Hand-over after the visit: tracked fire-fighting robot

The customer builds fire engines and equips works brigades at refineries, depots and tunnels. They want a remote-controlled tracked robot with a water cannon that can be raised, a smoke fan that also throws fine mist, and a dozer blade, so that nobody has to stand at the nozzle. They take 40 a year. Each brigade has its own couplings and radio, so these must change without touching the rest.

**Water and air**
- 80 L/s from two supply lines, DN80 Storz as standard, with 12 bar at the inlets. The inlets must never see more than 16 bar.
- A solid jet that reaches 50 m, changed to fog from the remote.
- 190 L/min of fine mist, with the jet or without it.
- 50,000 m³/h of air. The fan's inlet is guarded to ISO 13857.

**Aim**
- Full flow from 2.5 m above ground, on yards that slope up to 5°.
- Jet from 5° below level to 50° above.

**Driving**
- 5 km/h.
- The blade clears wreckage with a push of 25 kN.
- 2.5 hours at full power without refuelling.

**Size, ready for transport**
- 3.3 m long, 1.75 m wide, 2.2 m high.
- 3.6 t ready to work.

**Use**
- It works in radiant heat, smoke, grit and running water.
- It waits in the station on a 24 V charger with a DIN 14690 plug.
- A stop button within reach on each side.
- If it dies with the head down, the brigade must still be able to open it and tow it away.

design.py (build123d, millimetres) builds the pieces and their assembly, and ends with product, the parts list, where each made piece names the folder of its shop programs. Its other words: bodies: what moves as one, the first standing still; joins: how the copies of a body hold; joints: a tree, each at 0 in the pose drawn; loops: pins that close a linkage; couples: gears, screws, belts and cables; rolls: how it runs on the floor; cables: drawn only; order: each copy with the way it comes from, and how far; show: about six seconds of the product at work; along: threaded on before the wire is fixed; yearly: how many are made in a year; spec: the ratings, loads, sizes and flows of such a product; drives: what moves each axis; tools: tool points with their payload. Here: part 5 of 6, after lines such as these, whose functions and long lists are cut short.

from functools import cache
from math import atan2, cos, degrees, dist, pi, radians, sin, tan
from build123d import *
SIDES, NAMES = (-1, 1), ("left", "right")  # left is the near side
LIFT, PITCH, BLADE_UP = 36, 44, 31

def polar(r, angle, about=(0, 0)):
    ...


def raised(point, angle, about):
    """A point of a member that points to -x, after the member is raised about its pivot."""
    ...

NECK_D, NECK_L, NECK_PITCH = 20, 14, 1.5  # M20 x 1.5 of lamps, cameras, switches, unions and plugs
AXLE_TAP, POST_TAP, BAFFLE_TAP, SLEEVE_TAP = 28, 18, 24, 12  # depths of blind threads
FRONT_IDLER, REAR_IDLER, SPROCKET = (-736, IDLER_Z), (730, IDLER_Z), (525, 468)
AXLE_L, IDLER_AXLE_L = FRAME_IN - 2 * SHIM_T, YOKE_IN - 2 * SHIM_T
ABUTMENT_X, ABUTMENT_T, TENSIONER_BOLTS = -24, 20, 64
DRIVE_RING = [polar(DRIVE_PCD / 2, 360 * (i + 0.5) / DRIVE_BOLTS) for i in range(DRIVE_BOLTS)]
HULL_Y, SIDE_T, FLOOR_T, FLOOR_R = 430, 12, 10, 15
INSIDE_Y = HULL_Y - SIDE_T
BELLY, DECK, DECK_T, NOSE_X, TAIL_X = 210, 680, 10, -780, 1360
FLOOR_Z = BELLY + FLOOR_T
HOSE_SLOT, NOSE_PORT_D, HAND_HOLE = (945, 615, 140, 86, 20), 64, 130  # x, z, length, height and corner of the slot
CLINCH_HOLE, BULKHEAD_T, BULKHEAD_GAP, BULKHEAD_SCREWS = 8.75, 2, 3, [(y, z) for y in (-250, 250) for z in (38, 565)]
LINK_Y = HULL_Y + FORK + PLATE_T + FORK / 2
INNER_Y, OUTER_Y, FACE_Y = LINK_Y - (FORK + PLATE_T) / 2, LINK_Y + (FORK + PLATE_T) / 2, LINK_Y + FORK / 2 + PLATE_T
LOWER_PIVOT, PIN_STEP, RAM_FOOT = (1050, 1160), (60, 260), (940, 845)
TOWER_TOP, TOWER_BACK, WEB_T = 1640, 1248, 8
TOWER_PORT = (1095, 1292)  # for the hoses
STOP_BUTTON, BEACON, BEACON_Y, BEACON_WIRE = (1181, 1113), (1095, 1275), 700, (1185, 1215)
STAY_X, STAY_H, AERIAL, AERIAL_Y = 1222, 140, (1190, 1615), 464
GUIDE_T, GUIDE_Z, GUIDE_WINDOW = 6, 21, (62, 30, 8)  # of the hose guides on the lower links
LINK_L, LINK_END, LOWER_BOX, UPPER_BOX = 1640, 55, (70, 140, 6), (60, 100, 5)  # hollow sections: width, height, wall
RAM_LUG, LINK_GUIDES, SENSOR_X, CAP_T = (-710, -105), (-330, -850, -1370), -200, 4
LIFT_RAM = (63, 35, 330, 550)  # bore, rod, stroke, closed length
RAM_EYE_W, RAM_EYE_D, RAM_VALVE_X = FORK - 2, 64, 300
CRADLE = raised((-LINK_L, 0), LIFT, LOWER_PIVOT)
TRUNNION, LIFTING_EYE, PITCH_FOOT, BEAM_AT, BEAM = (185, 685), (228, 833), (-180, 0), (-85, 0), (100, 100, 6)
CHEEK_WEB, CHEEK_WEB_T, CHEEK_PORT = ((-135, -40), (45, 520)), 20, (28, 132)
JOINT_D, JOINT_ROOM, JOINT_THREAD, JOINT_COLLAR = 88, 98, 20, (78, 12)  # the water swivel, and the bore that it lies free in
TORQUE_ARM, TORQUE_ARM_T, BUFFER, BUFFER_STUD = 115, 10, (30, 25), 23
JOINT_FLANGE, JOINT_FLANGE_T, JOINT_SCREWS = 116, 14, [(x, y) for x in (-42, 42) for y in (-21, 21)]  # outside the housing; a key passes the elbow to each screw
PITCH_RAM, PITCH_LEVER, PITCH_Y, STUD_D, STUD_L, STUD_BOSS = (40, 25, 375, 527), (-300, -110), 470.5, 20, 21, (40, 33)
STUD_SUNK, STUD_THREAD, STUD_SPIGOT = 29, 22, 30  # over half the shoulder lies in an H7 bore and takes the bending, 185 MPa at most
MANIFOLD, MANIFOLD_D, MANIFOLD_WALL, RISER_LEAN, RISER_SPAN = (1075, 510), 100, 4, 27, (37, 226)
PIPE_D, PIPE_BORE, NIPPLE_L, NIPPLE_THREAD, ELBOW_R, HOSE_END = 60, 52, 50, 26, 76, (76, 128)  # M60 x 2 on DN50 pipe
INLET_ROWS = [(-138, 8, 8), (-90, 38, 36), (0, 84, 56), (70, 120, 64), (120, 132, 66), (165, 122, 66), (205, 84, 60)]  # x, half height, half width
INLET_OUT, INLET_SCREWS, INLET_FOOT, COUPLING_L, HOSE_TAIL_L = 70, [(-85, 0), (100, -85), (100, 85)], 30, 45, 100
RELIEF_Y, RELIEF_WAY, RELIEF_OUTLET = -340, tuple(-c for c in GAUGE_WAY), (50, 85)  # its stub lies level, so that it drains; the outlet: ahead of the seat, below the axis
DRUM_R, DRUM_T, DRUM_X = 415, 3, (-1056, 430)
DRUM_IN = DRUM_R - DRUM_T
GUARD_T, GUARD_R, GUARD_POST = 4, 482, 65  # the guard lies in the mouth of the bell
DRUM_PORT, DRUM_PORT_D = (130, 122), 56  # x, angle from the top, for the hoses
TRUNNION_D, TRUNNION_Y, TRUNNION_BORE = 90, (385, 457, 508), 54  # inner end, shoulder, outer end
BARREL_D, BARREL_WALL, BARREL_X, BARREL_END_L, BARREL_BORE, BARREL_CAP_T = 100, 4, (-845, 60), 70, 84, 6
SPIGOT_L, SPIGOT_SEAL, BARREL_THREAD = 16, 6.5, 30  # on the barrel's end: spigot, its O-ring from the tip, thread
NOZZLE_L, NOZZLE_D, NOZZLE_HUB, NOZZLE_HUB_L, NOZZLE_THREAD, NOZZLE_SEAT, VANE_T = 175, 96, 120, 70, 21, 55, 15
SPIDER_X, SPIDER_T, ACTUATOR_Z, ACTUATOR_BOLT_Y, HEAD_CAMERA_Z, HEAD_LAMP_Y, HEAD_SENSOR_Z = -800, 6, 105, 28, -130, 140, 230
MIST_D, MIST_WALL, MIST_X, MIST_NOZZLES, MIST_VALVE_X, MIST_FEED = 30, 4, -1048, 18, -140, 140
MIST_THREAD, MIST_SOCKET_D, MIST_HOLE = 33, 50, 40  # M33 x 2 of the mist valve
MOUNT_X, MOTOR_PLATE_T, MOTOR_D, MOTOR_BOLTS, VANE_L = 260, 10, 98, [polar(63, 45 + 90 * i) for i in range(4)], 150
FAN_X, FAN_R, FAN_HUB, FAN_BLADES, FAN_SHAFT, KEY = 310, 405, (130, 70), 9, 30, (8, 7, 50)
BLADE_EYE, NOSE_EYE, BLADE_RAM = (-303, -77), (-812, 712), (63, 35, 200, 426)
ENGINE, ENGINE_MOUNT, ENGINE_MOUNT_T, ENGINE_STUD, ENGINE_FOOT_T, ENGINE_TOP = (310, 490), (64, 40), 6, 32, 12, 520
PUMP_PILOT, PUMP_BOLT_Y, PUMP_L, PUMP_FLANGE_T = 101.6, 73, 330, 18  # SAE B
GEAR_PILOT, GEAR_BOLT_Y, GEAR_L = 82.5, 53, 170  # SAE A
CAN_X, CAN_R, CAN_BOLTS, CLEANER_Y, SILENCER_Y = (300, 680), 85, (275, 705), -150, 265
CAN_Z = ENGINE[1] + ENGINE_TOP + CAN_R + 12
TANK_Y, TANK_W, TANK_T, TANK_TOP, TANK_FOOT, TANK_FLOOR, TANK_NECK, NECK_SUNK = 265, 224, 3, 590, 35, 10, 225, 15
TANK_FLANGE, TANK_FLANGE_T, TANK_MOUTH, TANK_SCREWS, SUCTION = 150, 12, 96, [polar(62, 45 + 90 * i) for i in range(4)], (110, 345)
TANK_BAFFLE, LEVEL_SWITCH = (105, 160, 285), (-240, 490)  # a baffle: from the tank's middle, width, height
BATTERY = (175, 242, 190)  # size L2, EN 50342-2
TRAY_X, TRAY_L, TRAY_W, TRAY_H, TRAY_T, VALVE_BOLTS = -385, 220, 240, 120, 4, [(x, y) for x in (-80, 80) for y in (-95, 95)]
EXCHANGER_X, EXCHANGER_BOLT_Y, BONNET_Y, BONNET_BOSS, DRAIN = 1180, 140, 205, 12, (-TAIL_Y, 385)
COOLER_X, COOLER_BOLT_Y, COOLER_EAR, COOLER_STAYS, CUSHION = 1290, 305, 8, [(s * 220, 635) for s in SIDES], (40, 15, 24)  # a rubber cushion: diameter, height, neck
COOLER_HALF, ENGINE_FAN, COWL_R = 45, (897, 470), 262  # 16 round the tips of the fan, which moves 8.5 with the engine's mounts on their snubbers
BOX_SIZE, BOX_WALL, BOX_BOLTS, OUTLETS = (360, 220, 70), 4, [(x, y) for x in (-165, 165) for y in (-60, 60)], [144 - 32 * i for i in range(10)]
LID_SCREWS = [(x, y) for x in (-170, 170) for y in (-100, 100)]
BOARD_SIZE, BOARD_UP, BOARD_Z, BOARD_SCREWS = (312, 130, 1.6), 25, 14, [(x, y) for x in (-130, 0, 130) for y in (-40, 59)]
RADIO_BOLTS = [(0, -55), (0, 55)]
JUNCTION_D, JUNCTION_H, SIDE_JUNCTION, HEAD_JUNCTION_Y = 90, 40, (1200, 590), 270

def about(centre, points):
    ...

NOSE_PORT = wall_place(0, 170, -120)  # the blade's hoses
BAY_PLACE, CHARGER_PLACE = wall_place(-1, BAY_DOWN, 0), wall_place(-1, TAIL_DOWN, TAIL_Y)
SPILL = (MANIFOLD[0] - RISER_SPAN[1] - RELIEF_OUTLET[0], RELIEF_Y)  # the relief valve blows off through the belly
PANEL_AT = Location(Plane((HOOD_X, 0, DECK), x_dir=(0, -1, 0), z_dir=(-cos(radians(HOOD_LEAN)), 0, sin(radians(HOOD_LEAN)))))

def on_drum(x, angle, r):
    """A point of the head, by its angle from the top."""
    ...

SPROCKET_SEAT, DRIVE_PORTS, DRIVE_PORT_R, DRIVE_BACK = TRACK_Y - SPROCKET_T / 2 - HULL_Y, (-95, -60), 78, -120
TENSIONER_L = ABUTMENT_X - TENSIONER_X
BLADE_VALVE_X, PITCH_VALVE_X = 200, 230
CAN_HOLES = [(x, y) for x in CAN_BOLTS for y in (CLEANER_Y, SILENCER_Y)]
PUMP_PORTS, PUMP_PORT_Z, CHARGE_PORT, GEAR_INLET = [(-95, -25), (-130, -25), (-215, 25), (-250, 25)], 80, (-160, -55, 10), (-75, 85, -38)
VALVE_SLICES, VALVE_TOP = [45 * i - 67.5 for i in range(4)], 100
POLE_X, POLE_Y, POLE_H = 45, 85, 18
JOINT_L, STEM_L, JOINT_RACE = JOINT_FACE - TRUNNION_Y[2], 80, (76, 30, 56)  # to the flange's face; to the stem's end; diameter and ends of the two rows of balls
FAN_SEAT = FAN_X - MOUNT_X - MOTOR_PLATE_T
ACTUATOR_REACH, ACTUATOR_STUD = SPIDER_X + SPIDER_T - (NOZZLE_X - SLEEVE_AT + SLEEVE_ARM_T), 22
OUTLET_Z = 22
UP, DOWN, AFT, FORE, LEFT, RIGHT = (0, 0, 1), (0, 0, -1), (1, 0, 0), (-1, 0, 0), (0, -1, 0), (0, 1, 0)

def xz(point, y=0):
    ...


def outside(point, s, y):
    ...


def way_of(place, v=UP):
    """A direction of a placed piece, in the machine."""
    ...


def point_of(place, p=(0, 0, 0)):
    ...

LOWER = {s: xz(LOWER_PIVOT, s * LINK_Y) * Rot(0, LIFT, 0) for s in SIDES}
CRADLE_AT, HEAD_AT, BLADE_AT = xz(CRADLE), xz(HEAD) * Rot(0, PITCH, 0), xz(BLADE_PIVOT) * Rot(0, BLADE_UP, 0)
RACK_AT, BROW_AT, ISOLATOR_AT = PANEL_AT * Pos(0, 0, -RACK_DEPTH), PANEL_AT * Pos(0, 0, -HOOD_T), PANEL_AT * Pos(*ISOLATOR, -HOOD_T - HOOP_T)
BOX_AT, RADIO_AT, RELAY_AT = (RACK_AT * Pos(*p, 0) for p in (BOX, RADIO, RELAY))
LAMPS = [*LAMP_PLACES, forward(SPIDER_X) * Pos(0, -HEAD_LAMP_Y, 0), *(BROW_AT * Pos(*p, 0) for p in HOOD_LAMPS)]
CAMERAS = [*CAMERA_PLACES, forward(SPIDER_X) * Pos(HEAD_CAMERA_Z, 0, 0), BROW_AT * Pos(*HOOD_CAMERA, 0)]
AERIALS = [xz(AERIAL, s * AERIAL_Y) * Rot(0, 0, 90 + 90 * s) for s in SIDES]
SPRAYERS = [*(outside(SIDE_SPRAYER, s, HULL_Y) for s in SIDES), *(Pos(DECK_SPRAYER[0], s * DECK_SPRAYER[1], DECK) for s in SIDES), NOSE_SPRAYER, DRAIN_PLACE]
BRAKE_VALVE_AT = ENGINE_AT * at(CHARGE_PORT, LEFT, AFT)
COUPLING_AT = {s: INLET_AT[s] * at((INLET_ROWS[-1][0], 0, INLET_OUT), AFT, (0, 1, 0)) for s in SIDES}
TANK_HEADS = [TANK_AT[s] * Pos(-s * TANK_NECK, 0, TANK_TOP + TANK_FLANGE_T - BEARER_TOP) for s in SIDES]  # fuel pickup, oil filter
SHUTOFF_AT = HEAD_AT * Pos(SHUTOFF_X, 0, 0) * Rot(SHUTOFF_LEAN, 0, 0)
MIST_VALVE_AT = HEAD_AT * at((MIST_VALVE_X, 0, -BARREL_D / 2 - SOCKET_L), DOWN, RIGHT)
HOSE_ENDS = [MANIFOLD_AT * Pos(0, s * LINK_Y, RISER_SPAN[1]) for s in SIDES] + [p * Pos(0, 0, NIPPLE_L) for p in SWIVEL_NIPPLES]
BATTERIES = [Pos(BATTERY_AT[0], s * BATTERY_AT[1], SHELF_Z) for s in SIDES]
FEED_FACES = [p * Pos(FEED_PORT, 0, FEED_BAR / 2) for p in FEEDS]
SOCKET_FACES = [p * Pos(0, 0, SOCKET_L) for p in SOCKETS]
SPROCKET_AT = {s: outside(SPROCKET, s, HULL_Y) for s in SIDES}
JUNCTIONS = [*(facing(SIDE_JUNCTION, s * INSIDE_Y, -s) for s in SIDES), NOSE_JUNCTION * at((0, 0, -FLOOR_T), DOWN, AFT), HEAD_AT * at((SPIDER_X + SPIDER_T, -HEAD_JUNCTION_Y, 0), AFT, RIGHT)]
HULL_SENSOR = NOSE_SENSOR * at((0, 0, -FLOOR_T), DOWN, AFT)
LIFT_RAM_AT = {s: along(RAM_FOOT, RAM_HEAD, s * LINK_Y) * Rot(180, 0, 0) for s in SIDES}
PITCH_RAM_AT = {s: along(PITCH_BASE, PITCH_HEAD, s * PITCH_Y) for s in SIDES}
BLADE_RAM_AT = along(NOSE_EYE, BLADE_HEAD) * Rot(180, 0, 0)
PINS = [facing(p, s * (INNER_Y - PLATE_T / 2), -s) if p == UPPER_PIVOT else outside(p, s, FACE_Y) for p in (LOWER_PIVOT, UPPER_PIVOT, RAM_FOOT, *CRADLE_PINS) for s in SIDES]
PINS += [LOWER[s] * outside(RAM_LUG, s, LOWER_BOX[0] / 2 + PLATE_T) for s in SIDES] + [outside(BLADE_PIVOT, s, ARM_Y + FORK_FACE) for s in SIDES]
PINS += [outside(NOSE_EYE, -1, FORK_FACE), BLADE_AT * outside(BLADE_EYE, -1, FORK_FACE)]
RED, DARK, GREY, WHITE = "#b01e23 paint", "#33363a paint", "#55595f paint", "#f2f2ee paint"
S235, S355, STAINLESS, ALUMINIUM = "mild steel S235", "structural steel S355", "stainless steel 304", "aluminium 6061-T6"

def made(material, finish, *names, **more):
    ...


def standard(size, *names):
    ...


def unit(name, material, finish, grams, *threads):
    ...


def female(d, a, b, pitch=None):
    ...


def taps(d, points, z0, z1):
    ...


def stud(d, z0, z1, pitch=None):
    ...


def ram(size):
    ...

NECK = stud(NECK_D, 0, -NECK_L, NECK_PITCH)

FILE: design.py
CAP_THREAD = female(PIPE_D, (0, 0, -20), (0, 0, 0), 2)
FINAL_DRIVE = "hydraulic final drive: 28 cm3 piston motor, planetary gearbox 25:1, spring-applied brake with a release port for 15 bar, speed pickup, 300 bar"
FAN_MOTOR = "hydraulic gear motor 26 cm3 with outboard bearings and case drain port, 3000 rpm, 210 bar"
ACTUATOR = "electric linear actuator 24 V 2 A, 750 N, 6 mm/s, stroke 30, self-locking screw, end switches, IP67"
ROLLER_BEARING = "sealed spherical roller bearing BS2-2206-2RS, 30 x 62 x 25"
TRACK_ROLLER = "track roller 110 x 190 for a 300 rubber track: hardened shell, oil-filled bearings, metal face seals"
TRUNNION_BEARING = "spherical plain bearing GE70-UK-2RS, 70 x 105 x 49, sealed, maintenance-free"
WATER_SWIVEL = "in-line swivel joint DN50, M60 x 2 male with sealing ring to a socket flange with 4 M10, two ball races, 25 bar"
EYE_BEARING = "spherical plain bearing GE20-LO, 20 x 35 x 20"
MAIN_VALVE = "wafer butterfly valve DN100 PN16, EPDM seat, with quarter-turn actuator 24 V 1.5 A, 60 N m, 5 s, which shuts by its own store when the power goes, IP67"
LAMP, STOP, BEACON_UNIT = "LED work lamp 24 V 18 W, IP68", "emergency stop station, 40 mm head, twist release, 2 NC, IP67", "amber LED beacon with sounder 24 V 10 W"
ISOLATOR_UNIT, ENCLOSURE, STORZ = "battery isolator switch 24 V 250 A with a 30 A fused branch, and an 80 A fused stud on the battery's side", "die-cast enclosure 360 x 220 x 74, IP67", "Storz coupling DN80 on G3, with hose tail"

pieces = {
    **made(S235, RED, "Hull floor", "Deck frame", "Bearer", "Bearer pad", "Tower web", "Tower guard", "Tower gusset", "Tower brace", "Tower cap", "Beacon shelf", "Aerial shelf", "Shelf bearer", "Battery hatch", "Hood", "Front hoop", "Rear hoop", "Rear door", "Vent plate", "Hood lid", "Equipment rack"),
    **made(S355, RED, "Hull side", "Hull rib", "Blade lug", "Nose lug", "Tower inner plate", "Tower outer plate", "Pitch lever"),
    **made(S235, GREY, "Deck cover", "Front cover", "Cover ledge", "Front panel", "Isolator bracket", "Cooler bulkhead"),
    **made(S355, DARK, "Frame wall", "Frame top", "Abutment", "Mount stub", "Mount flange", "Idler scraper", "Yoke side", "Yoke saddle", "Yoke head", "Cylinder lug", "Pivot boss"),
    **made(S355, DARK, "Lower link", "Upper link", "Swivel housing", "Swivel flange"),
    **made(S355, DARK, "Inner cheek", "Outer cheek", "Cheek web", "Cradle beam", "Stud boss", "Blade end", "Blade arm", "Blade rib", "Blade beam"),
    **made(S235, DARK, "Yoke rail", "Tensioner hatch", "Hose stay", "Hose fender", "Hose guide", "Lower cap", "Upper cap", "Tank shell", "Tank side", "Suction side", "Tank floor", "Tank flange"),
    **made(S235, DARK, "Battery shelf", "Strap fence", "Battery stop"),
    **made(S235, "steel", "Tank baffle"),
    **made(S235, "zinc steel", "Battery strap", "Valve tray"),
    **made(S355, "#6b707a paint", "Mouldboard"),
    **made("wear steel 450 HB", GREY, "Cutting edge"),
    **made("wear steel 450 HB", DARK, "Sprocket"),
    **made("alloy steel 42CrMo4", "blackened steel", "Front axle", "Rear axle"),  # bar bought quenched and tempered
    **made(S355, "zinc steel", "Yoke spacer", "Idler spacer"),
    **made("ductile iron", DARK, "Idler"),
    **made("alloy steel 42CrMo4", "zinc steel", "Pivot pin"),
    **made(S235, RED, "Drum", "Drum ring", "Drum band", "Front spider", "Motor plate", "Guide vane", "Shroud post", "Fan guard"),
    **made("steel DC01", RED, "Inlet bell"),
    **made("aluminium 5052-H32", WHITE, "Shroud"),
    **made("aluminium A356", WHITE, "Nose"),  # heat-resistant silicone paint

    **made(STAINLESS, "stainless steel", "Manifold", "Inlet spigot", "Cross pipe", "Barrel", "Barrel tee", "Barrel flange", "Barrel cap", "Pipe socket", "Mist socket", "Mist ring", "Flow vane", "Baffle", "Sleeve arm", "Window frame"),
    **made(STAINLESS, "stainless steel", "Swivel spigot", "Mist feed", "Roller shim", "Idler shim"),
    **made(STAINLESS, GREY, "Torque arm"),
    **made(STAINLESS, "stainless steel", "Trunnion", threads=[female(PIPE_D, *((0, 0, TRUNNION_Y[2] - TRUNNION_Y[1] - z) for z in (0, JOINT_THREAD)), 2)]),
    **made(STAINLESS, "stainless steel", "Riser", threads=[stud(PIPE_D, RISER_SPAN[1] - RISER_SPAN[0], RISER_SPAN[1] - RISER_SPAN[0] - NIPPLE_THREAD, 2)]),
    **made(STAINLESS, "stainless steel", "Pipe nipple", threads=[stud(PIPE_D, NIPPLE_L, NIPPLE_L - NIPPLE_THREAD, 2)]),
    **made(STAINLESS, "stainless steel", "Suction boss", threads=[stud(BARREL_D, NIPPLE_L, NIPPLE_L - NIPPLE_THREAD, 2)]),
    **made(STAINLESS, "stainless steel", "Barrel end", threads=[stud(BARREL_D, BARREL_END_L - SPIGOT_L, BARREL_END_L - SPIGOT_L - BARREL_THREAD, 2)]),
    **made(ALUMINIUM, "dark grey anodised aluminium", "Nozzle", threads=[female(BARREL_D, (0, 0, 0), (0, 0, NOZZLE_THREAD), 2)]),
    **made(ALUMINIUM, "dark grey anodised aluminium", "Pattern sleeve"),
    **made("FR4", "green plastic", "Controller board"),

    # Screws in tapped holes, and the nozzle's thread, go in with medium-strength threadlocker; the nose's screws go in dry, with a nylon patch.
    **standard("ISO4017 M16x120", "Flange bolt"),
    **standard("ISO4017 M16x30", "Frame bolt", "Axle bolt"),
    **standard("ISO4017 M12x45", "Yoke bolt"),
    **standard("ISO4017 M12x40", "Pump bolt"),
    "Baffle bolt": {"bought": "ISO4017 M12x35", "material": "stainless steel 316", "finish": "stainless steel"},  # A4
    **standard("ISO4017 M12x25", "Scraper bolt"),
    **standard("ISO4017 M12x16", "Tank bolt"),
    **standard("ISO4017 M10x50", "Cooler bolt"),
    **standard("ISO4017 M10x45", "Stay bolt"),
    **standard("ISO4017 M10x25", "Motor bolt", "Fan bolt"),
    **standard("ISO4017 M8x25", "Exchanger bolt", "Valve bolt"),
    **standard("ISO4017 M8x20", "Rail bolt", "Shelf bolt"),
    **standard("ISO4017 M8x12", "Hatch bolt", "Strap bolt", "Tail bolt", "Tray bolt"),
    **standard("ISO4762 M12x40", "Sprocket screw"),
    **standard("ISO4762 M12x30", "Drive screw"),
    **standard("ISO4762 M12x25", "Swivel screw"),
    **standard("ISO4762 M12x20", "Mount screw"),
    **standard("ISO4762 M10x40", "Inlet screw"),
    **standard("ISO4762 M10x35", "Gear pump screw", "Tensioner screw"),
    "Joint screw": {"bought": "ISO4762 M10x20", "material": "stainless steel 316", "finish": "stainless steel"},  # A4
    **standard("ISO4762 M6x20", "Actuator screw"),
    **standard("ISO4762 M5x16", "Sleeve screw"),
    **standard("ISO4762 M4x16", "Lid screw"),
    **standard("ISO4762 M4x10", "Board screw"),
    **standard("ISO7380 M8x20", "Pin screw", "Tank head screw"),
    **standard("ISO7380 M8x16", "Deck screw", "Hood screw", "Shroud screw"),
    **standard("ISO7380 M8x12", "Panel screw", "Bracket screw"),
    **standard("ISO7380 M6x20", "Nose screw"),
    **standard("ISO7380 M6x16", "Guard screw", "Box screw"),
    **standard("ISO7380 M6x12", "Vent screw", "Bulkhead screw", "Window screw"),
    **standard("ISO10642 M12x30", "Yoke screw"),
    **standard("ISO10642 M12x40", "Edge screw"),
    **standard("ISO7040 M16", "Flange nut"),
    **standard("ISO7040 M12", "Engine nut", "Edge nut"),
    **standard("ISO7040 M10", "Actuator nut"),
    **standard("ISO7040 M8", "Valve nut", "Arm nut"),
    **standard("CLINCH M6", "Clinch nut"),
    **standard("ORING 90x3.5", "Nozzle O-ring", "Inlet O-ring"),
    **standard("ORING 60x3.5", "Swivel O-ring"),
    "Bearing inner ring": unit(ROLLER_BEARING, "bearing steel 100Cr6", "steel", 90),
    "Bearing outer ring": unit(ROLLER_BEARING, "bearing steel 100Cr6", "steel", 250),
    "Pivot bush": unit("steel-backed plain bearing, bore 40, 44 outside, 40 long", "mild steel strip with sintered bronze and PTFE lining", "tin-plated steel", 79),
    "Eye bush": unit("steel-backed plain bearing, bore 40, 44 outside, 30 long", "mild steel strip with sintered bronze and PTFE lining", "tin-plated steel", 59),
    "Eye ball": unit(EYE_BEARING, "bearing steel 100Cr6", "steel", 36),
    "Eye race": unit(EYE_BEARING, "bearing steel 100Cr6", "steel", 32),
    "Shim ring": unit("shim ring 30 x 42 x 1, steel, DIN 988", "steel", "steel", 5),
    "Trunnion ball": unit(TRUNNION_BEARING, "bearing steel 100Cr6", "chrome", 790),
    "Trunnion race": unit(TRUNNION_BEARING, "bearing steel 100Cr6", "steel", 760),
    "Swivel stem": unit(WATER_SWIVEL, STAINLESS, "stainless steel", 1250, stud(PIPE_D, 0, -JOINT_THREAD, 2)),
    "Swivel body": unit(WATER_SWIVEL, STAINLESS, "stainless steel", 3000, *taps(10, JOINT_SCREWS, JOINT_L, JOINT_L - JOINT_FLANGE_T)),
    "Arm buffer": unit("rubber buffer mount 30 x 25 M8, two studs", "steel and rubber", "black rubber", 50, stud(8, 0, -10), stud(8, BUFFER[1], BUFFER[1] + BUFFER_STUD)),
    "Frame dowel": unit("heavy spring dowel 12 x 30", "spring steel", "blackened steel", 16),
    "Guard post": unit("hexagon spacer M6 x 65, male and female, 13 across flats", STAINLESS, "stainless steel", 74, stud(6, 0, -10), female(6, (0, 0, GUARD_POST), (0, 0, GUARD_POST - 14))),
    "Lid knob": unit("flat knurled thumb screw M6 x 12, head 24", STAINLESS, "stainless steel", 20, stud(6, 0, -12)),
    "Grease nipple": unit("cone-head grease fitting M10 x 1", "zinc steel", "zinc steel", 6, stud(10, -5.5, 0, 1)),
    "Shoulder screw": unit("shoulder screw 20 x 50, M16, ISO 7379, 12.9, zinc flake", "steel", "zinc steel", 225, stud(16, 0, -STUD_THREAD)),
    "Fan key": unit("parallel key DIN 6885 A 8 x 7 x 50", "steel C45", "steel", 21),
    "Nose washer": unit("flanged compression limiter M6, 11 x 8 under a 22 washer, captive on its screw", STAINLESS, "stainless steel", 8),
    "Hose grommet": unit("rubber grommet for an 86 hole in 12 mm plate", "rubber EPDM", "black rubber", 25),
    "Cable grommet": unit("rubber grommet 20 x 15 for 12 mm plate", "rubber EPDM", "black rubber", 3),
    "Nose grommet": unit("rubber grommet for a 64 hole in 10 mm plate", "rubber EPDM", "black rubber", 17),
    "Drum grommet": unit("rubber grommet for a 56 hole in 3 to 4.5 mm sheet", "rubber EPDM", "black rubber", 8),
    "Slot trim": unit("rubber edge trim for 12 mm plate, cut to 420", "rubber EPDM", "black rubber", 20),
    "Guide trim": unit("rubber edge trim for 6 mm plate, cut to 170", "rubber EPDM", "black rubber", 6),
    "Hand hole plug": unit("rubber blanking plug for a 130 hole in 4 mm sheet", "rubber NBR", "black rubber", 80),
    "Drain plug": unit("screw plug DIN908 M20x1.5, steel, hexagon socket 10, with copper sealing ring", S235, "zinc steel", 44, stud(NECK_D, 0, -12.5, NECK_PITCH)),
    "Fan washer": unit("shaft end washer 11 x 44 x 5", "steel", "zinc steel", 55),
    "Elbow": unit("butt-weld elbow DN50, 90 degrees, long radius", STAINLESS, GREY, 520),
    "Lashing ring": unit("weld-on lashing ring 30 kN", S355, "zinc steel", 650),

    "Track": unit("rubber track 300 x 84 x 49 with steel cords and cores", "rubber", "#242426 rubber", 125000),
    "Roller": unit(TRACK_ROLLER, "steel", DARK, 5900),
    "Roller axle": unit(TRACK_ROLLER, "steel", DARK, 2300, *[female(16, (0, 0, s * AXLE_L / 2), (0, 0, s * (AXLE_L / 2 - AXLE_TAP))) for s in SIDES]),
    "Tensioner": unit("track tensioner: grease cylinder with recoil spring, 45 kN preload", "steel", DARK, 19000,
                      female(12, (0, 0, 0), (0, 0, 24)), *taps(10, [(s * TENSIONER_BOLTS / 2, 0) for s in SIDES], TENSIONER_L, TENSIONER_L - 22)),
    "Final drive motor": unit(FINAL_DRIVE, "cast iron", DARK, 27000, *taps(12, DRIVE_RING, 0, 22)),
    "Final drive hub": unit(FINAL_DRIVE, "cast iron", DARK, 19000, *taps(12, DRIVE_RING, SPROCKET_SEAT, SPROCKET_SEAT - 22)),
    "Lift cylinder": unit(ram(LIFT_RAM), "steel", DARK, 9500),
    "Lift rod": unit(ram(LIFT_RAM), "steel, hard chromed", "chrome", 5600),
    "Blade cylinder": unit(ram(BLADE_RAM), "steel", DARK, 8200),
    "Blade rod": unit(ram(BLADE_RAM), "steel, hard chromed", "chrome", 4700),
    "Pitch cylinder": unit(ram(PITCH_RAM), "steel", RED, 4200),
    "Pitch rod": unit(ram(PITCH_RAM), "steel, hard chromed", "chrome", 2200),
    "Fan motor": unit(FAN_MOTOR, "cast iron", DARK, 9500),
    "Fan shaft": unit(FAN_MOTOR, "steel", "steel", 1300, female(10, (0, 0, FAN_SEAT + FAN_HUB[1] - 2), (0, 0, FAN_SEAT + FAN_HUB[1] - 28))),
    "Impeller": unit("axial impeller 810, 9 blades, 30 mm keyed bore", "aluminium", "aluminium", 11000),
    "Pattern actuator": unit(ACTUATOR, "aluminium", "black plastic", 1100, *taps(6, [(0, s * ACTUATOR_BOLT_Y) for s in SIDES], 0, -16)),
    "Actuator rod": unit(ACTUATOR, STAINLESS, "stainless steel", 250, stud(10, ACTUATOR_REACH, ACTUATOR_REACH + ACTUATOR_STUD)),
    "Diesel engine": unit("turbo diesel engine, 4 cylinders, 55 kW at 2600 rpm, SAE 4 housing with SAE B pump pad, 24 V starter, glow plugs, alternator 55 A, control unit on CAN J1939 with speed, coolant and oil pressure senders", "cast iron", "#4a5a68 paint", 290000,
                          *taps(8, CAN_HOLES, ENGINE_TOP, ENGINE_TOP - 20), *[female(12, (0, s * PUMP_BOLT_Y, 0), (26, s * PUMP_BOLT_Y, 0)) for s in SIDES]),
    "Engine mount": unit("captive engine mount 64 x 40, stud M12, on a two-bolt base, for 120 kg, fail-safe to 5 g, snubbed at 2.5 mm up and down and 2 sideways", "steel and rubber", "zinc steel", 520,
                         stud(12, ENGINE_MOUNT[1], ENGINE_MOUNT[1] + ENGINE_STUD)),
    "Cooler cushion": unit("half of a two-piece centre-bonded mount 40 x 15, neck 24, with steel sleeve and washer for M10", "steel and rubber", "black rubber", 50),
    "Strap pad": unit("self-adhesive closed-cell sponge rubber strip 50 x 6, cut to 150", "rubber EPDM", "black rubber", 10),
    "Stowing pad": unit("rubber buffer 40 x 30 with stud M8", "steel and rubber", "black rubber", 69, stud(8, 0, -16)),
    "Travel pump": unit("tandem axial piston pump 2 x 28 cm3 with charge pump, proportional control 24 V 0.65 A, bypass for towing, SAE B, 300 bar", "cast iron", DARK, 34000,
                        female(NECK_D, CHARGE_PORT, Vector(CHARGE_PORT) + (0, NECK_L + 2, 0), NECK_PITCH),
                        *[female(10, (-PUMP_L, s * GEAR_BOLT_Y, 0), (22 - PUMP_L, s * GEAR_BOLT_Y, 0)) for s in SIDES]),
    "Gear pump": unit("double gear pump 28 + 8 cm3, SAE A, 210 bar", "aluminium", "aluminium", 6500),
    "Brake valve": unit("brake release valve, 3/2 solenoid 24 V 0.65 A, with hand pump", "aluminium", "aluminium", 700, NECK),
    "Valve bank": unit("proportional valve bank, 4 sections, coils 24 V 0.65 A, with main and port relief valves and manual overrides", "cast iron", DARK, 17000),
    "Air cleaner": unit("dry air cleaner 170 x 380", "PP", "black plastic", 2600),
    "Silencer": unit("spark-arresting silencer 170 x 380 with tailpipe", "steel", "steel", 8000),
    "Cooler": unit("radiator and oil cooler 560 x 600 with fan cowl, filled", "aluminium", "black paint", 32000, *[female(6, (COOLER_HALF, y, z), (COOLER_HALF - 12, y, z)) for y, z in BULKHEAD_SCREWS]),
    "Heat exchanger": unit("shell-and-tube oil cooler 76 x 440, single pass, with drain ports, 16 bar", "brass", "brass", 6500, *taps(8, [(0, s * EXCHANGER_BOLT_Y) for s in SIDES], 0, 18),
                           *[female(NECK_D, (0, s * BONNET_Y, BONNET_BOSS), (0, s * BONNET_Y, BONNET_BOSS + NECK_L), NECK_PITCH) for s in SIDES]),
    "Drain valve": unit("automatic drain valve M20 x 1.5, open below 0.3 bar, 16 bar", "brass", "brass", 85, NECK),
    "Relief valve": unit("spring-loaded angle relief valve DN50 with swivel nut M60 x 2 and seal, set to 13 bar, 60 L/s at 14.3 bar, PN25", "bronze", "brass", 4500, CAP_THREAD),
    "Filler cap": unit("filler cap with breather and dipstick M60 x 2", "PA6", "black plastic", 70, CAP_THREAD),
    "Fuel pickup": unit("flanged fuel pickup with strainer, return, gasket and level sender, CAN, 24 V", "aluminium", "aluminium", 1100),
    "Oil filter": unit("tank-top return filter 10 micron, 150 L/min, with feed for the charge pump, gasket and temperature sender, CAN, 24 V", "aluminium", "#c0281e paint", 3000),
    "Suction strainer": unit("suction strainer 125 micron, 200 L/min, with bypass, on a union nut M100 x 2", "aluminium", "aluminium", 1400, {**CAP_THREAD, "d": BARREL_D}),
    "Level sensor": unit("capacitive oil level switch, CAN, 24 V, IP69K", STAINLESS, "stainless steel", 160, NECK),
    "Battery": unit("lead-acid starter battery 12 V 60 Ah, L2", "PP", "black plastic", 15000),
    "Charging socket": unit("two-pole charging socket 24 V 16 A, DIN 14690, with screw cap and a fused lead, IP67", "brass", "nickel", 120, NECK),
    "Isolator": unit(ISOLATOR_UNIT, "PA6", "light grey plastic", 220, stud(22, 0, 14, 1.5)),
    "Isolator nut": unit(ISOLATOR_UNIT, "PA6", "white plastic", 15, female(22, (0, 0, 0), (0, 0, 8), 1.5)),
    "Control box": unit(ENCLOSURE, "aluminium", "light grey paint", 1500, *taps(4, about((0, BOARD_UP), BOARD_SCREWS), BOARD_Z, BOX_WALL), *taps(6, BOX_BOLTS, 0, 14), *taps(4, LID_SCREWS, BOX_SIZE[2], BOX_SIZE[2] - 14),
                        *[female(NECK_D, (x, -BOX_SIZE[1] / 2, OUTLET_Z), (x, BOX_WALL - BOX_SIZE[1] / 2, OUTLET_Z), NECK_PITCH) for x in OUTLETS]),
    "Control lid": unit(ENCLOSURE, "aluminium", "light grey paint", 660),
    "Bulkhead socket": unit("keyed circular socket M23 with leads, on an M20 x 1.5 neck, 4 poles of 30 A or 12 of 8 A, IP67", "brass", "nickel", 45, stud(NECK_D, 0, -9, NECK_PITCH), stud(23, 20, 8, 1)),
    "Loom plug": unit("keyed circular cable plug M23, IP67", "brass", "nickel", 70, female(23, (0, 0, 10), (0, 0, 20), 1)),
    "Safety relay": unit("safety relay 24 V, three two-channel inputs with cross-fault detection, monitored reset input, two force-guided 16 A contacts in series, IP67, brass inserts M6", "PA6", "yellow plastic", 600, *taps(6, RADIO_BOLTS, 0, 14)),
    "Radio receiver": unit("radio control receiver 433 MHz and video transmitter 1.4 GHz with four fused camera sockets, 24 V, CAN, two-channel stop output, potential-free start contact, IP67, brass inserts M6", "PA6", "yellow plastic", 900, *taps(6, RADIO_BOLTS, 0, 14)),
    "Junction box": unit("junction box with eight keyed M12 sockets, IP68, on an M8 stud", "PA6", "black plastic", 240, stud(8, 0, -8)),
    "Aerial": unit("whip aerial 433 MHz, M20 foot", "steel", "black plastic", 150, NECK),
    "Video aerial": unit("rod aerial 1.4 GHz, M20 foot", "PA6", "black plastic", 60, NECK),
    "Lamp": unit(LAMP, "aluminium", "black paint", 260, NECK),
    "Lamp lens": unit(LAMP, "PC", "clear", 40),
    "Camera": unit("wide-angle vehicle camera 24 V 3 W, supply and video in one M12 lead, IP69K", "aluminium", "black paint", 240, NECK),
    "Stop station": unit(STOP, "PA6", "yellow plastic", 180, NECK),
    "Stop button": unit(STOP, "PA6", "red plastic", 20),
    "Beacon sounder": unit(BEACON_UNIT, "PA6", "black plastic", 600, NECK),
    "Beacon lens": unit(BEACON_UNIT, "PC", "#f59a12 plastic", 250),
    "Inclinometer": unit("three-axis inclinometer, CAN, 24 V, IP69K, zeroed after fitting", "aluminium", "black paint", 110, stud(12, 0, -10)),
    "Pressure sensor": unit("water pressure sensor 25 bar, CAN, 24 V, IP69K", STAINLESS, "stainless steel", 160, NECK),
    "Inlet strainer": unit("fire hose inlet DN80 with strainer and check valve, 16 bar", "aluminium", WHITE, 7500, female(88, (INLET_ROWS[-1][0], 0, INLET_OUT), (INLET_ROWS[-1][0] - 24, 0, INLET_OUT), 2.309)),
    "Hose coupling": unit(STORZ, "aluminium", GREY, 900, stud(88, 0, -20, 2.309)),
    "Coupling tail": unit(STORZ, "aluminium", "aluminium", 600),
    "Hose end": unit("crimped hose end DN50 with swivel nut M60 x 2 and seal, 25 bar", STAINLESS, "stainless steel", 900, female(PIPE_D, (0, 0, 2 - NIPPLE_THREAD), (0, 0, 0), 2)),
    "Water union": unit("hose union M20 x 1.5", "brass", "brass", 70, stud(NECK_D, 0, -12, NECK_PITCH)),
    "Mist union": unit("hose union M20 x 1.5", "brass", "brass", 70, stud(NECK_D, 0, -12, NECK_PITCH)),
    "Sprayer": unit("deflector spray nozzle M20 x 1.5 with hose socket, 5 L/min at 12 bar", "brass", "brass", 90, NECK),
    "Main valve": unit(MAIN_VALVE, "ductile iron", DARK, 7400),
    "Valve disc": unit(MAIN_VALVE, STAINLESS, "stainless steel", 800),
    "Mist valve": unit("water solenoid valve DN25 with two outlets, normally closed, 24 V 10 W, 16 bar", "brass", "brass", 1600, stud(MIST_THREAD, 0, -NECK_L, 2)),
    "Mist nozzle": unit("hollow-cone mist nozzle M10 x 1, 12 L/min at 7 bar", "brass", "brass", 22, stud(10, 0, -6, 1)),
}


def lay(d, finish, *legs):
    """Each leg is a body and the corners of the run on it; corners are rounded, and between two legs the run hangs free."""
    through = []
    for body, *corners in legs:
        points = [Vector(*p) for p in corners]
        ways = [(b - a).normalized() for a, b in zip(points, points[1:])]
        cuts = [0, *(d * max(1, 3.5 * tan(radians(u.get_angle(v)) / 2)) for u, v in zip(ways, ways[1:])), 0]
        for a, b, way, start, end in zip(points, points[1:], ways, cuts, cuts[1:]):
            straight = (b - a).length - start - end
            share = min(1, (b - a).length / (start + end + 1e-6))
            stops = [a + way * start, b - way * end] if straight > 2 else [a + way * start * share]
            through += [[body, [round(c, 1) for c in p], [round(c, 3) for c in way]] for p in stops]
    return {"d": d, "finish": finish, "through": through}


def on(place, *points):
    return [point_of(place, p) for p in points]


def socket(k, angle, length):
    """Out of the rim of a junction box."""
    return on(JUNCTIONS[k], *((*polar(JUNCTION_D / 2 + r, angle), JUNCTION_H / 2) for r in (0, length)))


def lid_socket(k, x, y, length):
    return on(JUNCTIONS[k], (x, y, JUNCTION_H), (x, y, JUNCTION_H + length))


def neck(place, length=45):
    """Into the hollow neck of a lamp, camera or switch."""
    return on(place, (0, 0, -NECK_L - length), (0, 0, -NECK_L))


def outlet(k, length, aside=0):
    """From header Jk on the controller board out through its socket and plug."""
    return on(BOX_AT, *((OUTLETS[k - 1] + aside, y, OUTLET_Z) for y in (BOARD_UP - BOARD_SIZE[1] / 2 + 1, -BOX_SIZE[1] / 2 - length)))


def under(case, x, z, length):
    """Down from a socket of the radio or the safety relay."""
    return on(case, (x, -80, z), (x, -80 - length, z))


def valve_port(k, y, z):
    return [(TRAY_X + VALVE_SLICES[k], y, h) for h in (FLOOR_Z + TRAY_H + VALVE_TOP, z)]


def pole(s, length, up=0):
    """Forward from the clamp on a battery's outer pole: minus on the left, plus on the right."""
    return on(BATTERIES[s > 0], *((POLE_X - 12 - x, s * POLE_Y, BATTERY[2] + POLE_H - 4 + up) for x in (0, length)))


def filter_port(angle, length, z):
    """Out of the rim of the oil filter's head."""
    return [(*polar(TANK_MOUTH / 2 + r, angle, point_of(TANK_HEADS[1])), z) for r in (0, length)]


def through_port(centre, s, up, y0, y1):
    """Slantwise through a round port in a tower or cheek, the way that the links point."""
    return [(p[0], s * y, p[1]) for p, y in ((raised((58, up), LIFT, centre), y0), (raised((-58, up), LIFT, centre), y1))]


def along_lift(s, up, aside, y, start):
    """Up beside the tower, along the lower link and into the cradle: the legs on hull and link, and the first corners on the cradle."""
    tower, cheek = through_port(TOWER_PORT, s, up, y, LINK_Y + aside), through_port(about(CRADLE, [CHEEK_PORT])[0], s, up, LINK_Y + aside, y)
    middle = lambda a, b, f: [p + (q - p) * f for p, q in zip(a, b)]
    guides = on(LOWER[s], *((x, s * aside, LOWER_BOX[1] / 2 + GUIDE_Z) for x in (LINK_GUIDES[0] + 10, LINK_GUIDES[-1] - 10)))
    return ("hull", *start, (tower[0][0], s * y, 1000), tower[0], middle(*tower, 0.6)), (f"{NAMES[s > 0]} lower link", *guides), (middle(*cheek, 0.4), cheek[1])


def to_slot(s, k, y, z, x, gap_y, low=None):
    """From a work port of the valve bank, over the tank, along the hull side and out through its slot; low: a lane on the tank's top, under the filter's hoses."""
    across = [(x, s * 110, TANK_TOP + 16), (x + 90, s * low, TANK_TOP + 16), (-40, s * low, TANK_TOP + 16), (60, s * (low + 15), z), (180, s * LANE_Y, z)] if low else [(x, s * 110, z), (x + 90, s * LANE_Y, z)]
    return [*valve_port(k, y, 530), *across, (HOSE_SLOT[0] - 50, s * LANE_Y, z), (HOSE_SLOT[0] + 30, s * gap_y, HOSE_SLOT[1] + 0.6 * (z - HOSE_SLOT[1]))]


def slack_bow(s, aside):
    """On the cradle, to a point below the arc that the drum's port follows as it pitches."""
    return on(CRADLE_AT, (-55 - aside, s * 468, 280), (70, s * 485, 330 + aside), (205 + aside, s * 497, 235 + aside), (215 + aside, s * 450, 310))


def on_head(x, angle, *radii):
    return on(HEAD_AT, *(on_drum(x, angle, r) for r in radii))


HOSE, CABLE, PLUS, LANE_Y, HEAD_Z = "black rubber", "black plastic", "red plastic", 403, TANK_TOP + 56
cables = []

# Water: two supply hoses, two risers, the mist ring's feeds, and a branch through the oil cooler to the sprayers that wet hull, tracks and hoses.
#   12 bar at the inlets leave 7 bar at the nozzle and give 80 L/s: strainers take 1.2 bar, risers 0.7, hoses 1.6, elbows and swivels 0.7,
#   trunnions, tee and valve 0.8. 10 bar give 73 L/s. The main valve shuts the jet; the ring gives 215 L/min at 7 bar, with the jet or without.
#   When the main valve shuts, the supply hoses' loss comes back as pressure: 18.6 bar with 60 m of twin hose. The relief valve then spills 59 L/s,
#   which holds the manifold at 14.3 bar and the inlets at 15; the remote shows it, so that the pumper is throttled.
#   With the pumper shut the two drain valves under the oil cooler open. Every hose of the branch falls to them, and the sprayers let air in.
#   From the tower's stay to the elbows 1550 of hose hang free. Over the whole lift they bend no tighter than 430, and don't slide in the stay.
for k, s in enumerate(SIDES):
    tail, low, high = point_of(COUPLING_AT[s], (0, 0, COUPLING_L + HOSE_TAIL_L)), HOSE_ENDS[k], HOSE_ENDS[2 + k]
    mouth, y = HOSE_END[1] - NIPPLE_THREAD, s * LINK_Y
    cables += [
        lay(80, "#c8323c rubber", ("hull", tail, (tail[0] + 150, tail[1], tail[2]), (tail[0] + 950, tail[1], 41), (tail[0] + 1150, tail[1], 41))),
        lay(68, "#cfd2cf rubber", ("hull", *on(low, (0, 0, mouth), (0, 0, mouth + 330)), (1468, y, 1440), (1410, y, TOWER_TOP + STAY_H), (STAY_X - 10, y, TOWER_TOP + STAY_H)),
            ("cradle", *on(high, (0, 0, mouth + 10), (0, 0, mouth)))),
    ]
EXCHANGER_Z, SPRAY_TEE = FLOOR_Z + 60, (-600, -310, 400)
cables += [
    *(lay(26, HOSE, ("head", *on(MIST_VALVE_AT, (s * 42, 0, 40), (s * 190, 0, 40)), *on(face, (0, 0, 430), (0, 0, 30)))) for s, face in zip(SIDES, FEED_FACES)),
    lay(16, HOSE, ("hull", *on(SOCKET_FACES[2], (0, 0, 30), (0, 0, 150)), (MANIFOLD[0], 380, EXCHANGER_Z), (EXCHANGER_X + 15, 380, EXCHANGER_Z), (EXCHANGER_X, 250, EXCHANGER_Z), (EXCHANGER_X, 220, EXCHANGER_Z))),
    lay(16, HOSE, ("hull", (EXCHANGER_X, -220, EXCHANGER_Z), (EXCHANGER_X, DRAIN[0], EXCHANGER_Z), (1220, *DRAIN), (TAIL_X - NECK_L, *DRAIN))),
    lay(75, HOSE, ("hull", (*SPILL, MANIFOLD[1] - RELIEF_OUTLET[1]), (*SPILL, BELLY))),
    lay(16, HOSE, ("hull", (EXCHANGER_X, -240, EXCHANGER_Z), (EXCHANGER_X, -LANE_Y, EXCHANGER_Z), (1000, -LANE_Y, 300), (800, -LANE_Y, 300), (720, -372, 300), (280, -372, 310), (230, -LANE_Y, 310), (-100, -LANE_Y, 400), (SPRAY_TEE[0], -LANE_Y, 400), SPRAY_TEE)),
    *(lay(10, HOSE, ("hull", SPRAY_TEE, *via, *neck(p))) for p, via in zip(SPRAYERS, ([(-600, -230, 440), (-700, -250, 480)], [(-600, 330, 400), (-700, 330, 480)], [(-600, -230, 400)], [(-600, 230, 410)], [(-600, -260, 400)]))),
]

# Engine: fuel feed and return, air (a moulded hose, 34 clear of the fan), exhaust, coolant
cables += [
    *(lay(8, HOSE, ("hull", point_of(TANK_HEADS[0], (47, y, 58)), (290, -TANK_Y + y, HEAD_Z + 14), (480 + 2 * y, -250, 720), (480 + 2 * y, -150, 720))) for y in (-8, 8)),
    lay(44, HOSE, ("hull", (990, CLEANER_Y, CAN_Z), (1130, CLEANER_Y, CAN_Z), (1130, 130, CAN_Z - 40), (1130, 205, 860), (1000, 205, 860))),
    lay(44, "steel", ("hull", (905, 222, 923), (905, 248, CAN_Z - CAN_R + 2))),
    lay(32, HOSE, ("hull", (950, -60, 930), (950, -290, 930), (1100, -290, 1140), (1100, -220, 1245), (COOLER_X - COOLER_HALF, -220, 1245))),
    lay(32, HOSE, ("hull", (COOLER_X - COOLER_HALF, -220, 724), (1130, -220, 724), (1070, -100, 724), (960, -100, 724))),
]

# Oil: a closed loop for each track; suction, charge and pressure lines; the return through both coolers to the filter; case drains; brake release lines
PUMP_INLET = (ENGINE[0] - PUMP_L + GEAR_INLET[0], ENGINE[1] + GEAR_INLET[2])
SUCTION_RISE = degrees(atan2(PUMP_INLET[1] - SUCTION[1], PUMP_INLET[0] - SUCTION[0]))
for k, (x, y) in enumerate(PUMP_PORTS):
    s, port_y = SIDES[k // 2], HULL_Y + DRIVE_PORTS[k % 2]
    cables.append(lay(20, HOSE, ("hull", *((ENGINE[0] + x, y, z) for z in (ENGINE[1] + PUMP_PORT_Z, 640)), (265 - 45 * (k % 2), s * port_y, 618), *((SPROCKET[0], s * port_y, z) for z in (622, SPROCKET[1] + DRIVE_PORT_R)))))
cables += [
    lay(50, HOSE, ("hull", *((x, GEAR_INLET[1], z) for x, z in (polar(38, SUCTION_RISE, SUCTION), polar(-28, SUCTION_RISE, PUMP_INLET))))),
    lay(10, HOSE, ("hull", *on(BRAKE_VALVE_AT, (30, 10, 25), (90, 10, 25)), (240, -275, 505), *((SPROCKET[0] - 35, -y, 500) for y in (275, HULL_Y + DRIVE_BACK)))),
    lay(10, HOSE, ("hull", *on(BRAKE_VALVE_AT, (30, -10, 25), (105, -10, 25)), (262, -80, 580), (262, 200, 580), (300, 275, 505), *((SPROCKET[0] - 35, y, 500) for y in (275, HULL_Y + DRIVE_BACK)))),
    lay(20, HOSE, ("hull", *filter_port(-65, 130, HEAD_Z), (15, 0, HEAD_Z), (15, 0, ENGINE[1] + 70))),
    *(lay(d, HOSE, ("hull", (x, y, z), (x, y, 363), (TRAY_X + 100, y, 363))) for d, x, y, z in ((20, -70, 14, 425), (17, -150, -14, 430))),
    lay(26, HOSE, ("hull", (TRAY_X + 100, -40, 405), (-230, -40, 405), (-120, -110, 338), (265, -110, 338), (265, -399, 338), (1035, -399, 338), *((x, -80, EXCHANGER_Z) for x in (1035, EXCHANGER_X - 50)))),
    lay(26, HOSE, ("hull", *((x, 80, EXCHANGER_Z) for x in (EXCHANGER_X - 50, 1035)), (1002, 255, 290), (1002, 255, 724), (COOLER_X - COOLER_HALF, 255, 724))),
    lay(26, HOSE, ("hull", (COOLER_X - COOLER_HALF, 215, 724), (1050, 215, 724), (900, 175, 700), (480, 175, 700), (300, 180, HEAD_Z + 8), (-100, 180, HEAD_Z + 8), *filter_port(0, 110, HEAD_Z + 8)[::-1])),
    *(lay(13, HOSE, ("hull", *((SPROCKET[0] - 35, s * y, 440) for y in (HULL_Y + DRIVE_BACK, 265)), (255, s * 265, 440), (255, s * 55, 470))) for s in SIDES),
    lay(17, HOSE, ("hull", (138, 0, ENGINE[1] + 70), (138, 0, 612), (110, 130, 612), (-20, 130, 612), (-120, 130, HEAD_Z), *filter_port(-33, 110, HEAD_Z)[::-1])),
]

# Oil to the cylinders and the fan; the lift section feeds both sides through tees, and the near pitch cylinder the far one
for e in SIDES:
    out = on(NOSE_PORT, (0, e * 12, -70), (0, e * 12, 10))
    cables.append(lay(13, HOSE, ("hull", *valve_port(0, e * 25, 520 + e * 12), (-620, -100 + 20 * e, 500 + e * 12), *out), ("blade cylinder", *on(BLADE_RAM_AT, *((BLADE_VALVE_X + e * 15, y, 56) for y in (40, 30))))))
    for k, s in enumerate(SIDES):
        cables.append(lay(13, HOSE, ("hull", *to_slot(s, 1, e * 25, 607 + 7 * e, -330, 460 + 8 * e), (RAM_FOOT[0] + 40, s * (460 + 8 * e), 740), (RAM_FOOT[0], s * (460 + 8 * e), RAM_FOOT[1])),
                          (f"{NAMES[k]} lift cylinder", *on(LIFT_RAM_AT[s], *((RAM_VALVE_X + e * 15 - x, s * y, 56) for x, y in ((80, 108 + 8 * e), (0, 108 + 8 * e), (0, 30)))))))
    hull, link_leg, cheek = along_lift(-1, 16 * e, 18 * e, 478, to_slot(-1, 2, e * 25, 635 + 7 * e, -290, 478))
    cables.append(lay(13, HOSE, hull, link_leg, ("cradle", *cheek, *on(CRADLE_AT, (-110, -400, 225 + 12 * e), (-135, -392, 230 + 12 * e))), ("left pitch cylinder", *on(PITCH_RAM_AT[-1], *((PITCH_VALVE_X + 12 * e, y, 44) for y in (26, 20))))))
    ends = [(f"{side} pitch cylinder", *on(PITCH_RAM_AT[s], *((PITCH_VALVE_X - x, 9 * e, 44) for x in (35, 45)[::-s]))) for s, side in zip(SIDES, NAMES)]
    cables.append(lay(13, HOSE, ends[0], ("cradle", *on(CRADLE_AT, *((BEAM_AT[0] - BEAM[0] / 2 - 7, s * 280, 10 * e) for s in SIDES))), ends[1]))
for e, d in ((-1, 20), (0, 13), (1, 20)):  # the fan's feed, its case drain straight to the tank, and its return
    start = to_slot(1, 3, e * 25, 638 + 10 * e, -265 + 13 * e, 484, 362 - 12 * e) if e else [*filter_port(35, 60, HEAD_Z + 14), (200, 330, HEAD_Z + 14), (560, 372, HEAD_Z + 14), (700, 380, 654), (HOSE_SLOT[0] - 20, 380, 654), (HOSE_SLOT[0] + 55, 446, 645)]
    hull, link_leg, cheek = along_lift(1, 16 * e + 7, 18 * e, 473 - 9 * e, start)
    cables.append(lay(d, HOSE, hull, link_leg, ("cradle", *cheek, *slack_bow(1, 12 * e)), ("head", *on_head(DRUM_PORT[0] + 12 * e, DRUM_PORT[1] + 2 * (e == 0), DRUM_R + 10, MOTOR_D / 2))))

# Supply: two 12 V 60 Ah batteries in series give 24 V. The 55 A alternator charges them through an 80 A fuse on the battery's side of the
#   isolator (250 A), so that opening it leaves the machine dead and the alternator on its battery. The isolator feeds starter and engine
#   control unit, and through its 30 A fuse the controller board, which takes 17 A at most. The return is a wire of its own to the battery.
#   In the station a charger plugs into the tail's socket (16 A fuse at the pole); jump leads go on the poles, 90 inside the hatch.
# Rails on the board: +24V (F1, 25 A) for sensors, lights and radio; +24V_SAFE (F2, 15 A, then the safety relay), 8 A, for every drive;
#   +5V, 0.5 A, for the logic. Coils and lamps are switched on the high side, and every outgoing circuit has a resetting fuse of its own, 1.1 or 2.5 A.
#   The one motor bridge feeds the pattern actuator and limits itself to 1.94 A; the hydraulic drives take only their coils' 0.65 A from the board.
#   Each of the six headers that carry CAN has a TVS array beside its pins.
# Stop: both stop stations and the radio reach the safety relay by cables of their own, two channels each. When it drops, pumps and valves centre,
#   the brake valve vents the track brakes, the cylinders' holding valves lock, the water valves shut, the pattern actuator stands
#   and the engine loses its ignition. At power-up and after each stop it stays off until the remote's start button is pressed and let go:
#   that works a contact in the receiver, which has a cable of its own to the relay's reset input. Both units are fed ahead of the relay.
# Header, socket and plug      what it reaches                                              driver or input
#   J1 radio                   receiver and video transmitter: two aerials, four cameras    CAN, feed
#   J2 supply                  isolator, battery                                            F1
#   J3 left junction box       beacon, rear lamp, lift inclinometer, track speed pickup,    two switches, CAN, pulse input, feed
#                              water pressure sensor
#   J4 head junction box       lamp, inclinometer, pattern actuator, mist and main valves   three switches, actuator bridge, CAN, feed
#   J5 nose junction box       two lamps, hull inclinometer, fuel level, oil temperature,   two switches, CAN, feed
#                              oil level; a branch to the two lamps on the hood
#   J6 valve bank              blade, lift, pitch (two coils each), fan                     seven PWM switches
#   J7 travel pump             two coils for each track; a branch to the brake valve        four PWM switches, one switch
#   J8 engine control unit     start, preheat, speed; rpm, coolant heat, oil pressure       CAN; ignition from +24V_SAFE
#   J9 right junction box      beacon, rear lamp, lift inclinometer, track speed pickup     as J3
#   J10 safety relay           its supply, and its contacts                                 F2 out, +24V_SAFE back
# The brakes lift only while a track is told to move. The pumps are stroked back as the engine's speed sags, and its senders show on the remote.
TERMINALS = [on(ISOLATOR_AT, (16 * e, 0, -80), (16 * e, 0, -160)) for e in SIDES]
STARTER, ALTERNATOR = (ENGINE[0] + 270, 195, ENGINE[1] + 118), (ENGINE[0] + 570, -170, ENGINE[1] + 230)
cables += [
    lay(11, CABLE, ("hull", *(point_of(p, (POLE_X, -s * (POLE_Y + 12), BATTERY[2] + POLE_H / 2)) for s, p in zip(SIDES, BATTERIES)))),
    lay(11, CABLE, ("hull", *pole(-1, 360), (900, -150, 594))),
    lay(11, PLUS, ("hull", *pole(1, 400), (600, 280, 690), (372, 230, 745), (372, -140, 745), (443, -224, 720), *TERMINALS[0][::-1])),
    lay(11, PLUS, ("hull", *TERMINALS[1], (440, -256, 705), (390, -170, 715), (390, 205, 725), (STARTER[0], 205, 735), STARTER)),
    lay(8, PLUS, ("hull", *on(ISOLATOR_AT, (-12, 18, -60), (-12, 18, -200)), (620, -180, 745), (820, *ALTERNATOR[1:]), ALTERNATOR)),
    lay(5, PLUS, ("hull", *outlet(2, 100, 3), *on(ISOLATOR_AT, (0, 70, -40), (0, 30, -40)))),
    lay(5, CABLE, ("hull", *outlet(2, 85, -3), (470, -300, 900), (610, -320, 680), (900, -290, 610), *pole(-1, 150, 6)[::-1])),
    *(lay(5, finish, ("hull", *on(CHARGER_PLACE, *((0, 3 * s, -z) for z in (NECK_L, 45))), (1315, 290, 650 - 3 * s), *on(p, *((POLE_X, s * POLE_Y, BATTERY[2] + z) for z in (70 - 3 * s, POLE_H)))))
      for s, p, finish in zip(SIDES, BATTERIES, (CABLE, PLUS))),
    lay(8, CABLE, ("hull", *outlet(1, 90), *under(RADIO_AT, -42, 36, 120)[::-1])),
    lay(10, CABLE, ("hull", *outlet(10, 100), *under(RELAY_AT, 36, 25, 130)[::-1])),
    *(lay(6, CABLE, ("hull", *under(RADIO_AT, -14, z, 160), *on(RACK_AT, (0, 240, out)), *under(RELAY_AT, 12, z, 160)[::-1])) for z, out in ((36, 60), (14, -12))),  # stop, reset
    lay(8, CABLE, ("hull", *outlet(5, 420, 2), (130, -70, 660), (-120, -60, 575), (-560, -60, 575), (-660, 130, 500), *lid_socket(2, 0, 0, 60)[::-1])),
    *(lay(4, CABLE, ("hull", *outlet(5, 80, -4), *on(RACK_AT, (s * 200, 290, 50), (s * 200, 620, 50)), *neck(p, 25))) for s, p in zip(SIDES, LAMPS[5:])),
    lay(12, CABLE, ("hull", *outlet(6, 380), (285, 125, 560), (200, 130, 420), (TRAY_X + VALVE_SLICES[3], 130, 395), (TRAY_X + VALVE_SLICES[3], 80, 395))),
    lay(8, CABLE, ("hull", *outlet(7, 360, -2), (298, 105, 600), (280, 105, 390), (ENGINE[0] - 90, 90, 390), (ENGINE[0] - 90, 40, 390))),
    lay(4, CABLE, ("hull", *outlet(7, 340, 4), (150, -120, 670), *on(BRAKE_VALVE_AT, (0, 60, 65), (0, 18, 65)))),
    lay(8, CABLE, ("hull", *outlet(8, 168), (ENGINE[0] + 120, 80, 850))),
    *(lay(6, CABLE, ("hull", *socket(2, a, 40), *via, *neck(p))) for a, via, p in ((170, [(-735, -200, 560)], LAMPS[0]), (40, [], LAMPS[1]))),
    lay(6, CABLE, ("hull", socket(2, 0, 0)[0], *on(HULL_SENSOR, (-24, 0, 13)))),
    lay(6, CABLE, ("hull", *lid_socket(2, -25, 15, 70), (-590, -175, 615), (-60, -175, 625), *on(TANK_HEADS[0], *((*polar(r, 155), 35) for r in (90, TANK_MOUTH / 2))))),
    lay(6, CABLE, ("hull", *lid_socket(2, 25, 15, 70), (-590, 215, 615), *filter_port(180, 50, HEAD_Z)[::-1])),
    lay(6, CABLE, ("hull", *lid_socket(2, 0, -25, 70), (-560, 70, 470), (-480, 0, 470), (-300, 0, LEVEL_SWITCH[1]), *on(SOCKET_FACES[4], (0, 0, 134), (0, 0, 70)))),
    lay(6, CABLE, ("hull", *lid_socket(0, 0, -22, 40), (1266, -330, 560), *on(SOCKET_FACES[3], (0, 0, 125), (0, 0, 70)))),
    # video, from the nose, the tail and the hood
    lay(6, CABLE, ("hull", *under(RADIO_AT, -42, 14, 130), (330, -175, 760), (290, -140, 655), (-640, -135, 640), *neck(CAMERAS[0], 60))),
    lay(6, CABLE, ("hull", *under(RADIO_AT, 14, 14, 100), (480, -335, 810), (1150, -335, 810), (1170, -305, 640), (1300, -310, 630), *neck(CAMERAS[1]))),
    lay(6, CABLE, ("hull", *on(RADIO_AT, (-42, 80, 25), (-42, 135, 25)), *neck(CAMERAS[3], 55))),
]


def out_of_hood(s, i, gap_y):
    """Along the hood's side, down through the deck and out through the hull's slot."""
    y, z = s * (372 - 8 * i), 582 + 8 * i
    return [(440, y, 850), (480, y, 760 - 8 * i), (900 + 8 * i, y, 760 - 8 * i), (900 + 8 * i, y, z), (960, s * gap_y, z), (1060, s * gap_y, 700 + 8 * i)]


def into_head(d, aside, start, end):
    hull, link_leg, cheek = along_lift(-1, aside, aside, 462, start)
    x, angle = DRUM_PORT[0] + 2 * aside, -DRUM_PORT[1]
    return lay(d, CABLE, hull, link_leg, ("cradle", *cheek, *slack_bow(-1, aside)),
               ("head", *on_head(x, angle, DRUM_R + 10, DRUM_IN - 45), *on_head(0, angle, DRUM_IN - 14 + aside), *on_head(-560, -110, DRUM_IN - 14 + aside), *end))


for k, s in enumerate(SIDES):
    def out_of(i, gap_y):
        return [*socket(k, 90 + s * (90 - 18 * i), 40), (HOSE_SLOT[0] + 110, s * (395 - 8 * i), 590 + 8 * i), (HOSE_SLOT[0] + 45, s * (395 - 8 * i), 590 + 8 * i), (HOSE_SLOT[0] + 45, s * gap_y, 590 + 8 * i), (1100, s * gap_y, 660 + 8 * i)]
    from_relay = [*under(RELAY_AT, -12, 36, 290), *on(RACK_AT, (290, 110, 36), (335, 190, 10))] if s < 0 else under(RELAY_AT, -36, 25, 120)
    from_radio = under(RADIO_AT, 42, 36, 120) if s < 0 else [*under(RADIO_AT, 14, 36, 300), *on(RACK_AT, (-290, 100, 36), (-335, 190, 10))]
    cables += [
        lay(12, CABLE, ("hull", *outlet((3, 9)[k], 265), (360, s * 345, 775), (SIDE_JUNCTION[0], s * 352, 790), *((SIDE_JUNCTION[0], s * y, SIDE_JUNCTION[1] + 10) for y in (335, INSIDE_Y - JUNCTION_H)))),
        lay(6, CABLE, ("hull", *socket(k, 90 - s * 90, 25), *neck(LAMPS[2 + k], 30))),
        lay(6, CABLE, ("hull", *socket(k, 270, 110), (1000, s * 300, 440), (600, s * 285, 468), *on(SPROCKET_AT[s], (0, 0, DRIVE_BACK - 28), (0, 0, DRIVE_BACK)))),
        lay(6, CABLE, ("hull", *from_relay, *out_of_hood(s, 1, 496), (STOP_BUTTON[0], s * 496, 1000), *neck(outside(STOP_BUTTON, s, FACE_Y), FACE_Y - NECK_L - 490))),
        lay(5, CABLE, ("hull", *from_radio, *out_of_hood(s, 0, 505), (1232, s * 505, 1040), (1232, s * 505, 1480), *neck(AERIALS[k]))),
        lay(6, CABLE, ("hull", *out_of(1, 492), (1205, s * 492, 1000), (1205, s * 480, 1150), *((BEACON_WIRE[0], s * y, BEACON_WIRE[1]) for y in (480, BEACON_Y)), *neck(xz(BEACON, s * BEACON_Y), 46))),
        lay(6, CABLE, ("hull", *out_of(2, 504), (1080, s * 504, 900), (LOWER_PIVOT[0] - 20, s * 500, LOWER_PIVOT[1] - 50)), (f"{NAMES[k]} lower link", *on(LOWER[s], *((SENSOR_X, -s * y, -LOWER_BOX[1] / 2 - 13) for y in (40, 24))))),
    ]
cables += [
    into_head(10, -4, [*outlet(4, 235), (350, -290, 790), *out_of_hood(-1, 2, 462)[1:]], lid_socket(3, 0, 0, 70)[::-1]),
    into_head(6, 5, [*under(RADIO_AT, 42, 14, 100), *out_of_hood(-1, 3, 450)], on(HEAD_AT, *((SPIDER_X + x, 0, HEAD_CAMERA_Z) for x in (90, NECK_L)))),
]
cables += [lay(6, CABLE, ("head", *start, *end)) for start, end in (
    (lid_socket(3, 25, 0, 30), on(HEAD_AT, *((SPIDER_X + x, -HEAD_LAMP_Y, 0) for x in (76, NECK_L)))),
    (lid_socket(3, 0, 25, 60), on(SHUTOFF_AT, (-160, 0, 185), (-85, 0, 185))),
    (socket(3, 270, 50), on(HEAD_AT, *((MIST_VALVE_X - x, 0, -162) for x in (260, 19)))),
    (socket(3, 90, 50), on(HEAD_AT, *((SPIDER_X + SPIDER_T + 13, y, HEAD_SENSOR_Z) for y in (-80, -24)))),
    (socket(3, 55, 50), on(HEAD_AT, *((SPIDER_X + 90, y, ACTUATOR_Z) for y in (-100, -40)))),
)]


def n(name, *numbers):
    return [f"{name}-{i}" for i in numbers or (1,)]


def run(name, first, last):
    return n(name, *range(first, last + 1))


def nth(name, k, each=1):
    """The k-th set (from 0) of each copies."""
    return run(name, k * each + 1, (k + 1) * each)


def joined(how, some, others):
    return [[a, b, how] for a in some for b in others]


def put(copies, way=UP, travel=150, **more):
    return {"put": copies, "from": [round(v, 5) for v in way], "travel": travel, **more}


def thread_in(copies, *moves):
    """From its place outward, each move a direction and a length."""
    return {"put": copies, "path": [[round(c * length, 2) for c in way] for way, length in moves]}


def group(name, first, *steps):
    return {"group": name, "steps": [{"put": first}, *steps]}


def against(v):
    return tuple(-c for c in v)


def hinge(name, on, moves, point, y=0, axis=(0, 1, 0), **more):
    return {"name": name, "type": "hinge", "on": on, "moves": moves, "at": [point[0], y, point[1]], "axis": list(axis), **more}


def pinned(a, b, point, y):
    return {"between": [a, b], "at": [point[0], y, point[1]], "axis": [0, 1, 0]}


def wheel_name(i):
    return f"roller {i + 1}" if i < 8 else f"idler {i - 7}"


def wheel_copy(i):
    return n("Roller", i + 1) if i < 8 else n("Idler", i - 7)


def pin_set(*numbers):
    return [c for i in numbers for c in n("Pivot pin", i) + nth("Pin screw", i - 1, 2) + n("Grease nipple", i)]


def fit_pins(*numbers):
    return [put(names, way_of(PINS[i - 1]), travel) for i in numbers for names, travel in ((n("Pivot pin", i), 130), (nth("Pin screw", i - 1, 2) + n("Grease nipple", i), 40))]


def bushes(*bosses):
    return [c for i in bosses for c in nth("Pivot bush", i - 1, 2)]


def fit_bushes(*bosses):
    return [put(n("Pivot bush", *(2 * i - 1 + j for i in bosses)), (0, e, 0), 60) for j, e in enumerate(SIDES)]


JET, HEAD_UP, PANEL_OUT = way_of(HEAD_AT, FORE), way_of(HEAD_AT), way_of(PANEL_AT)
INTAKE, PANEL_IN = against(JET), against(PANEL_OUT)
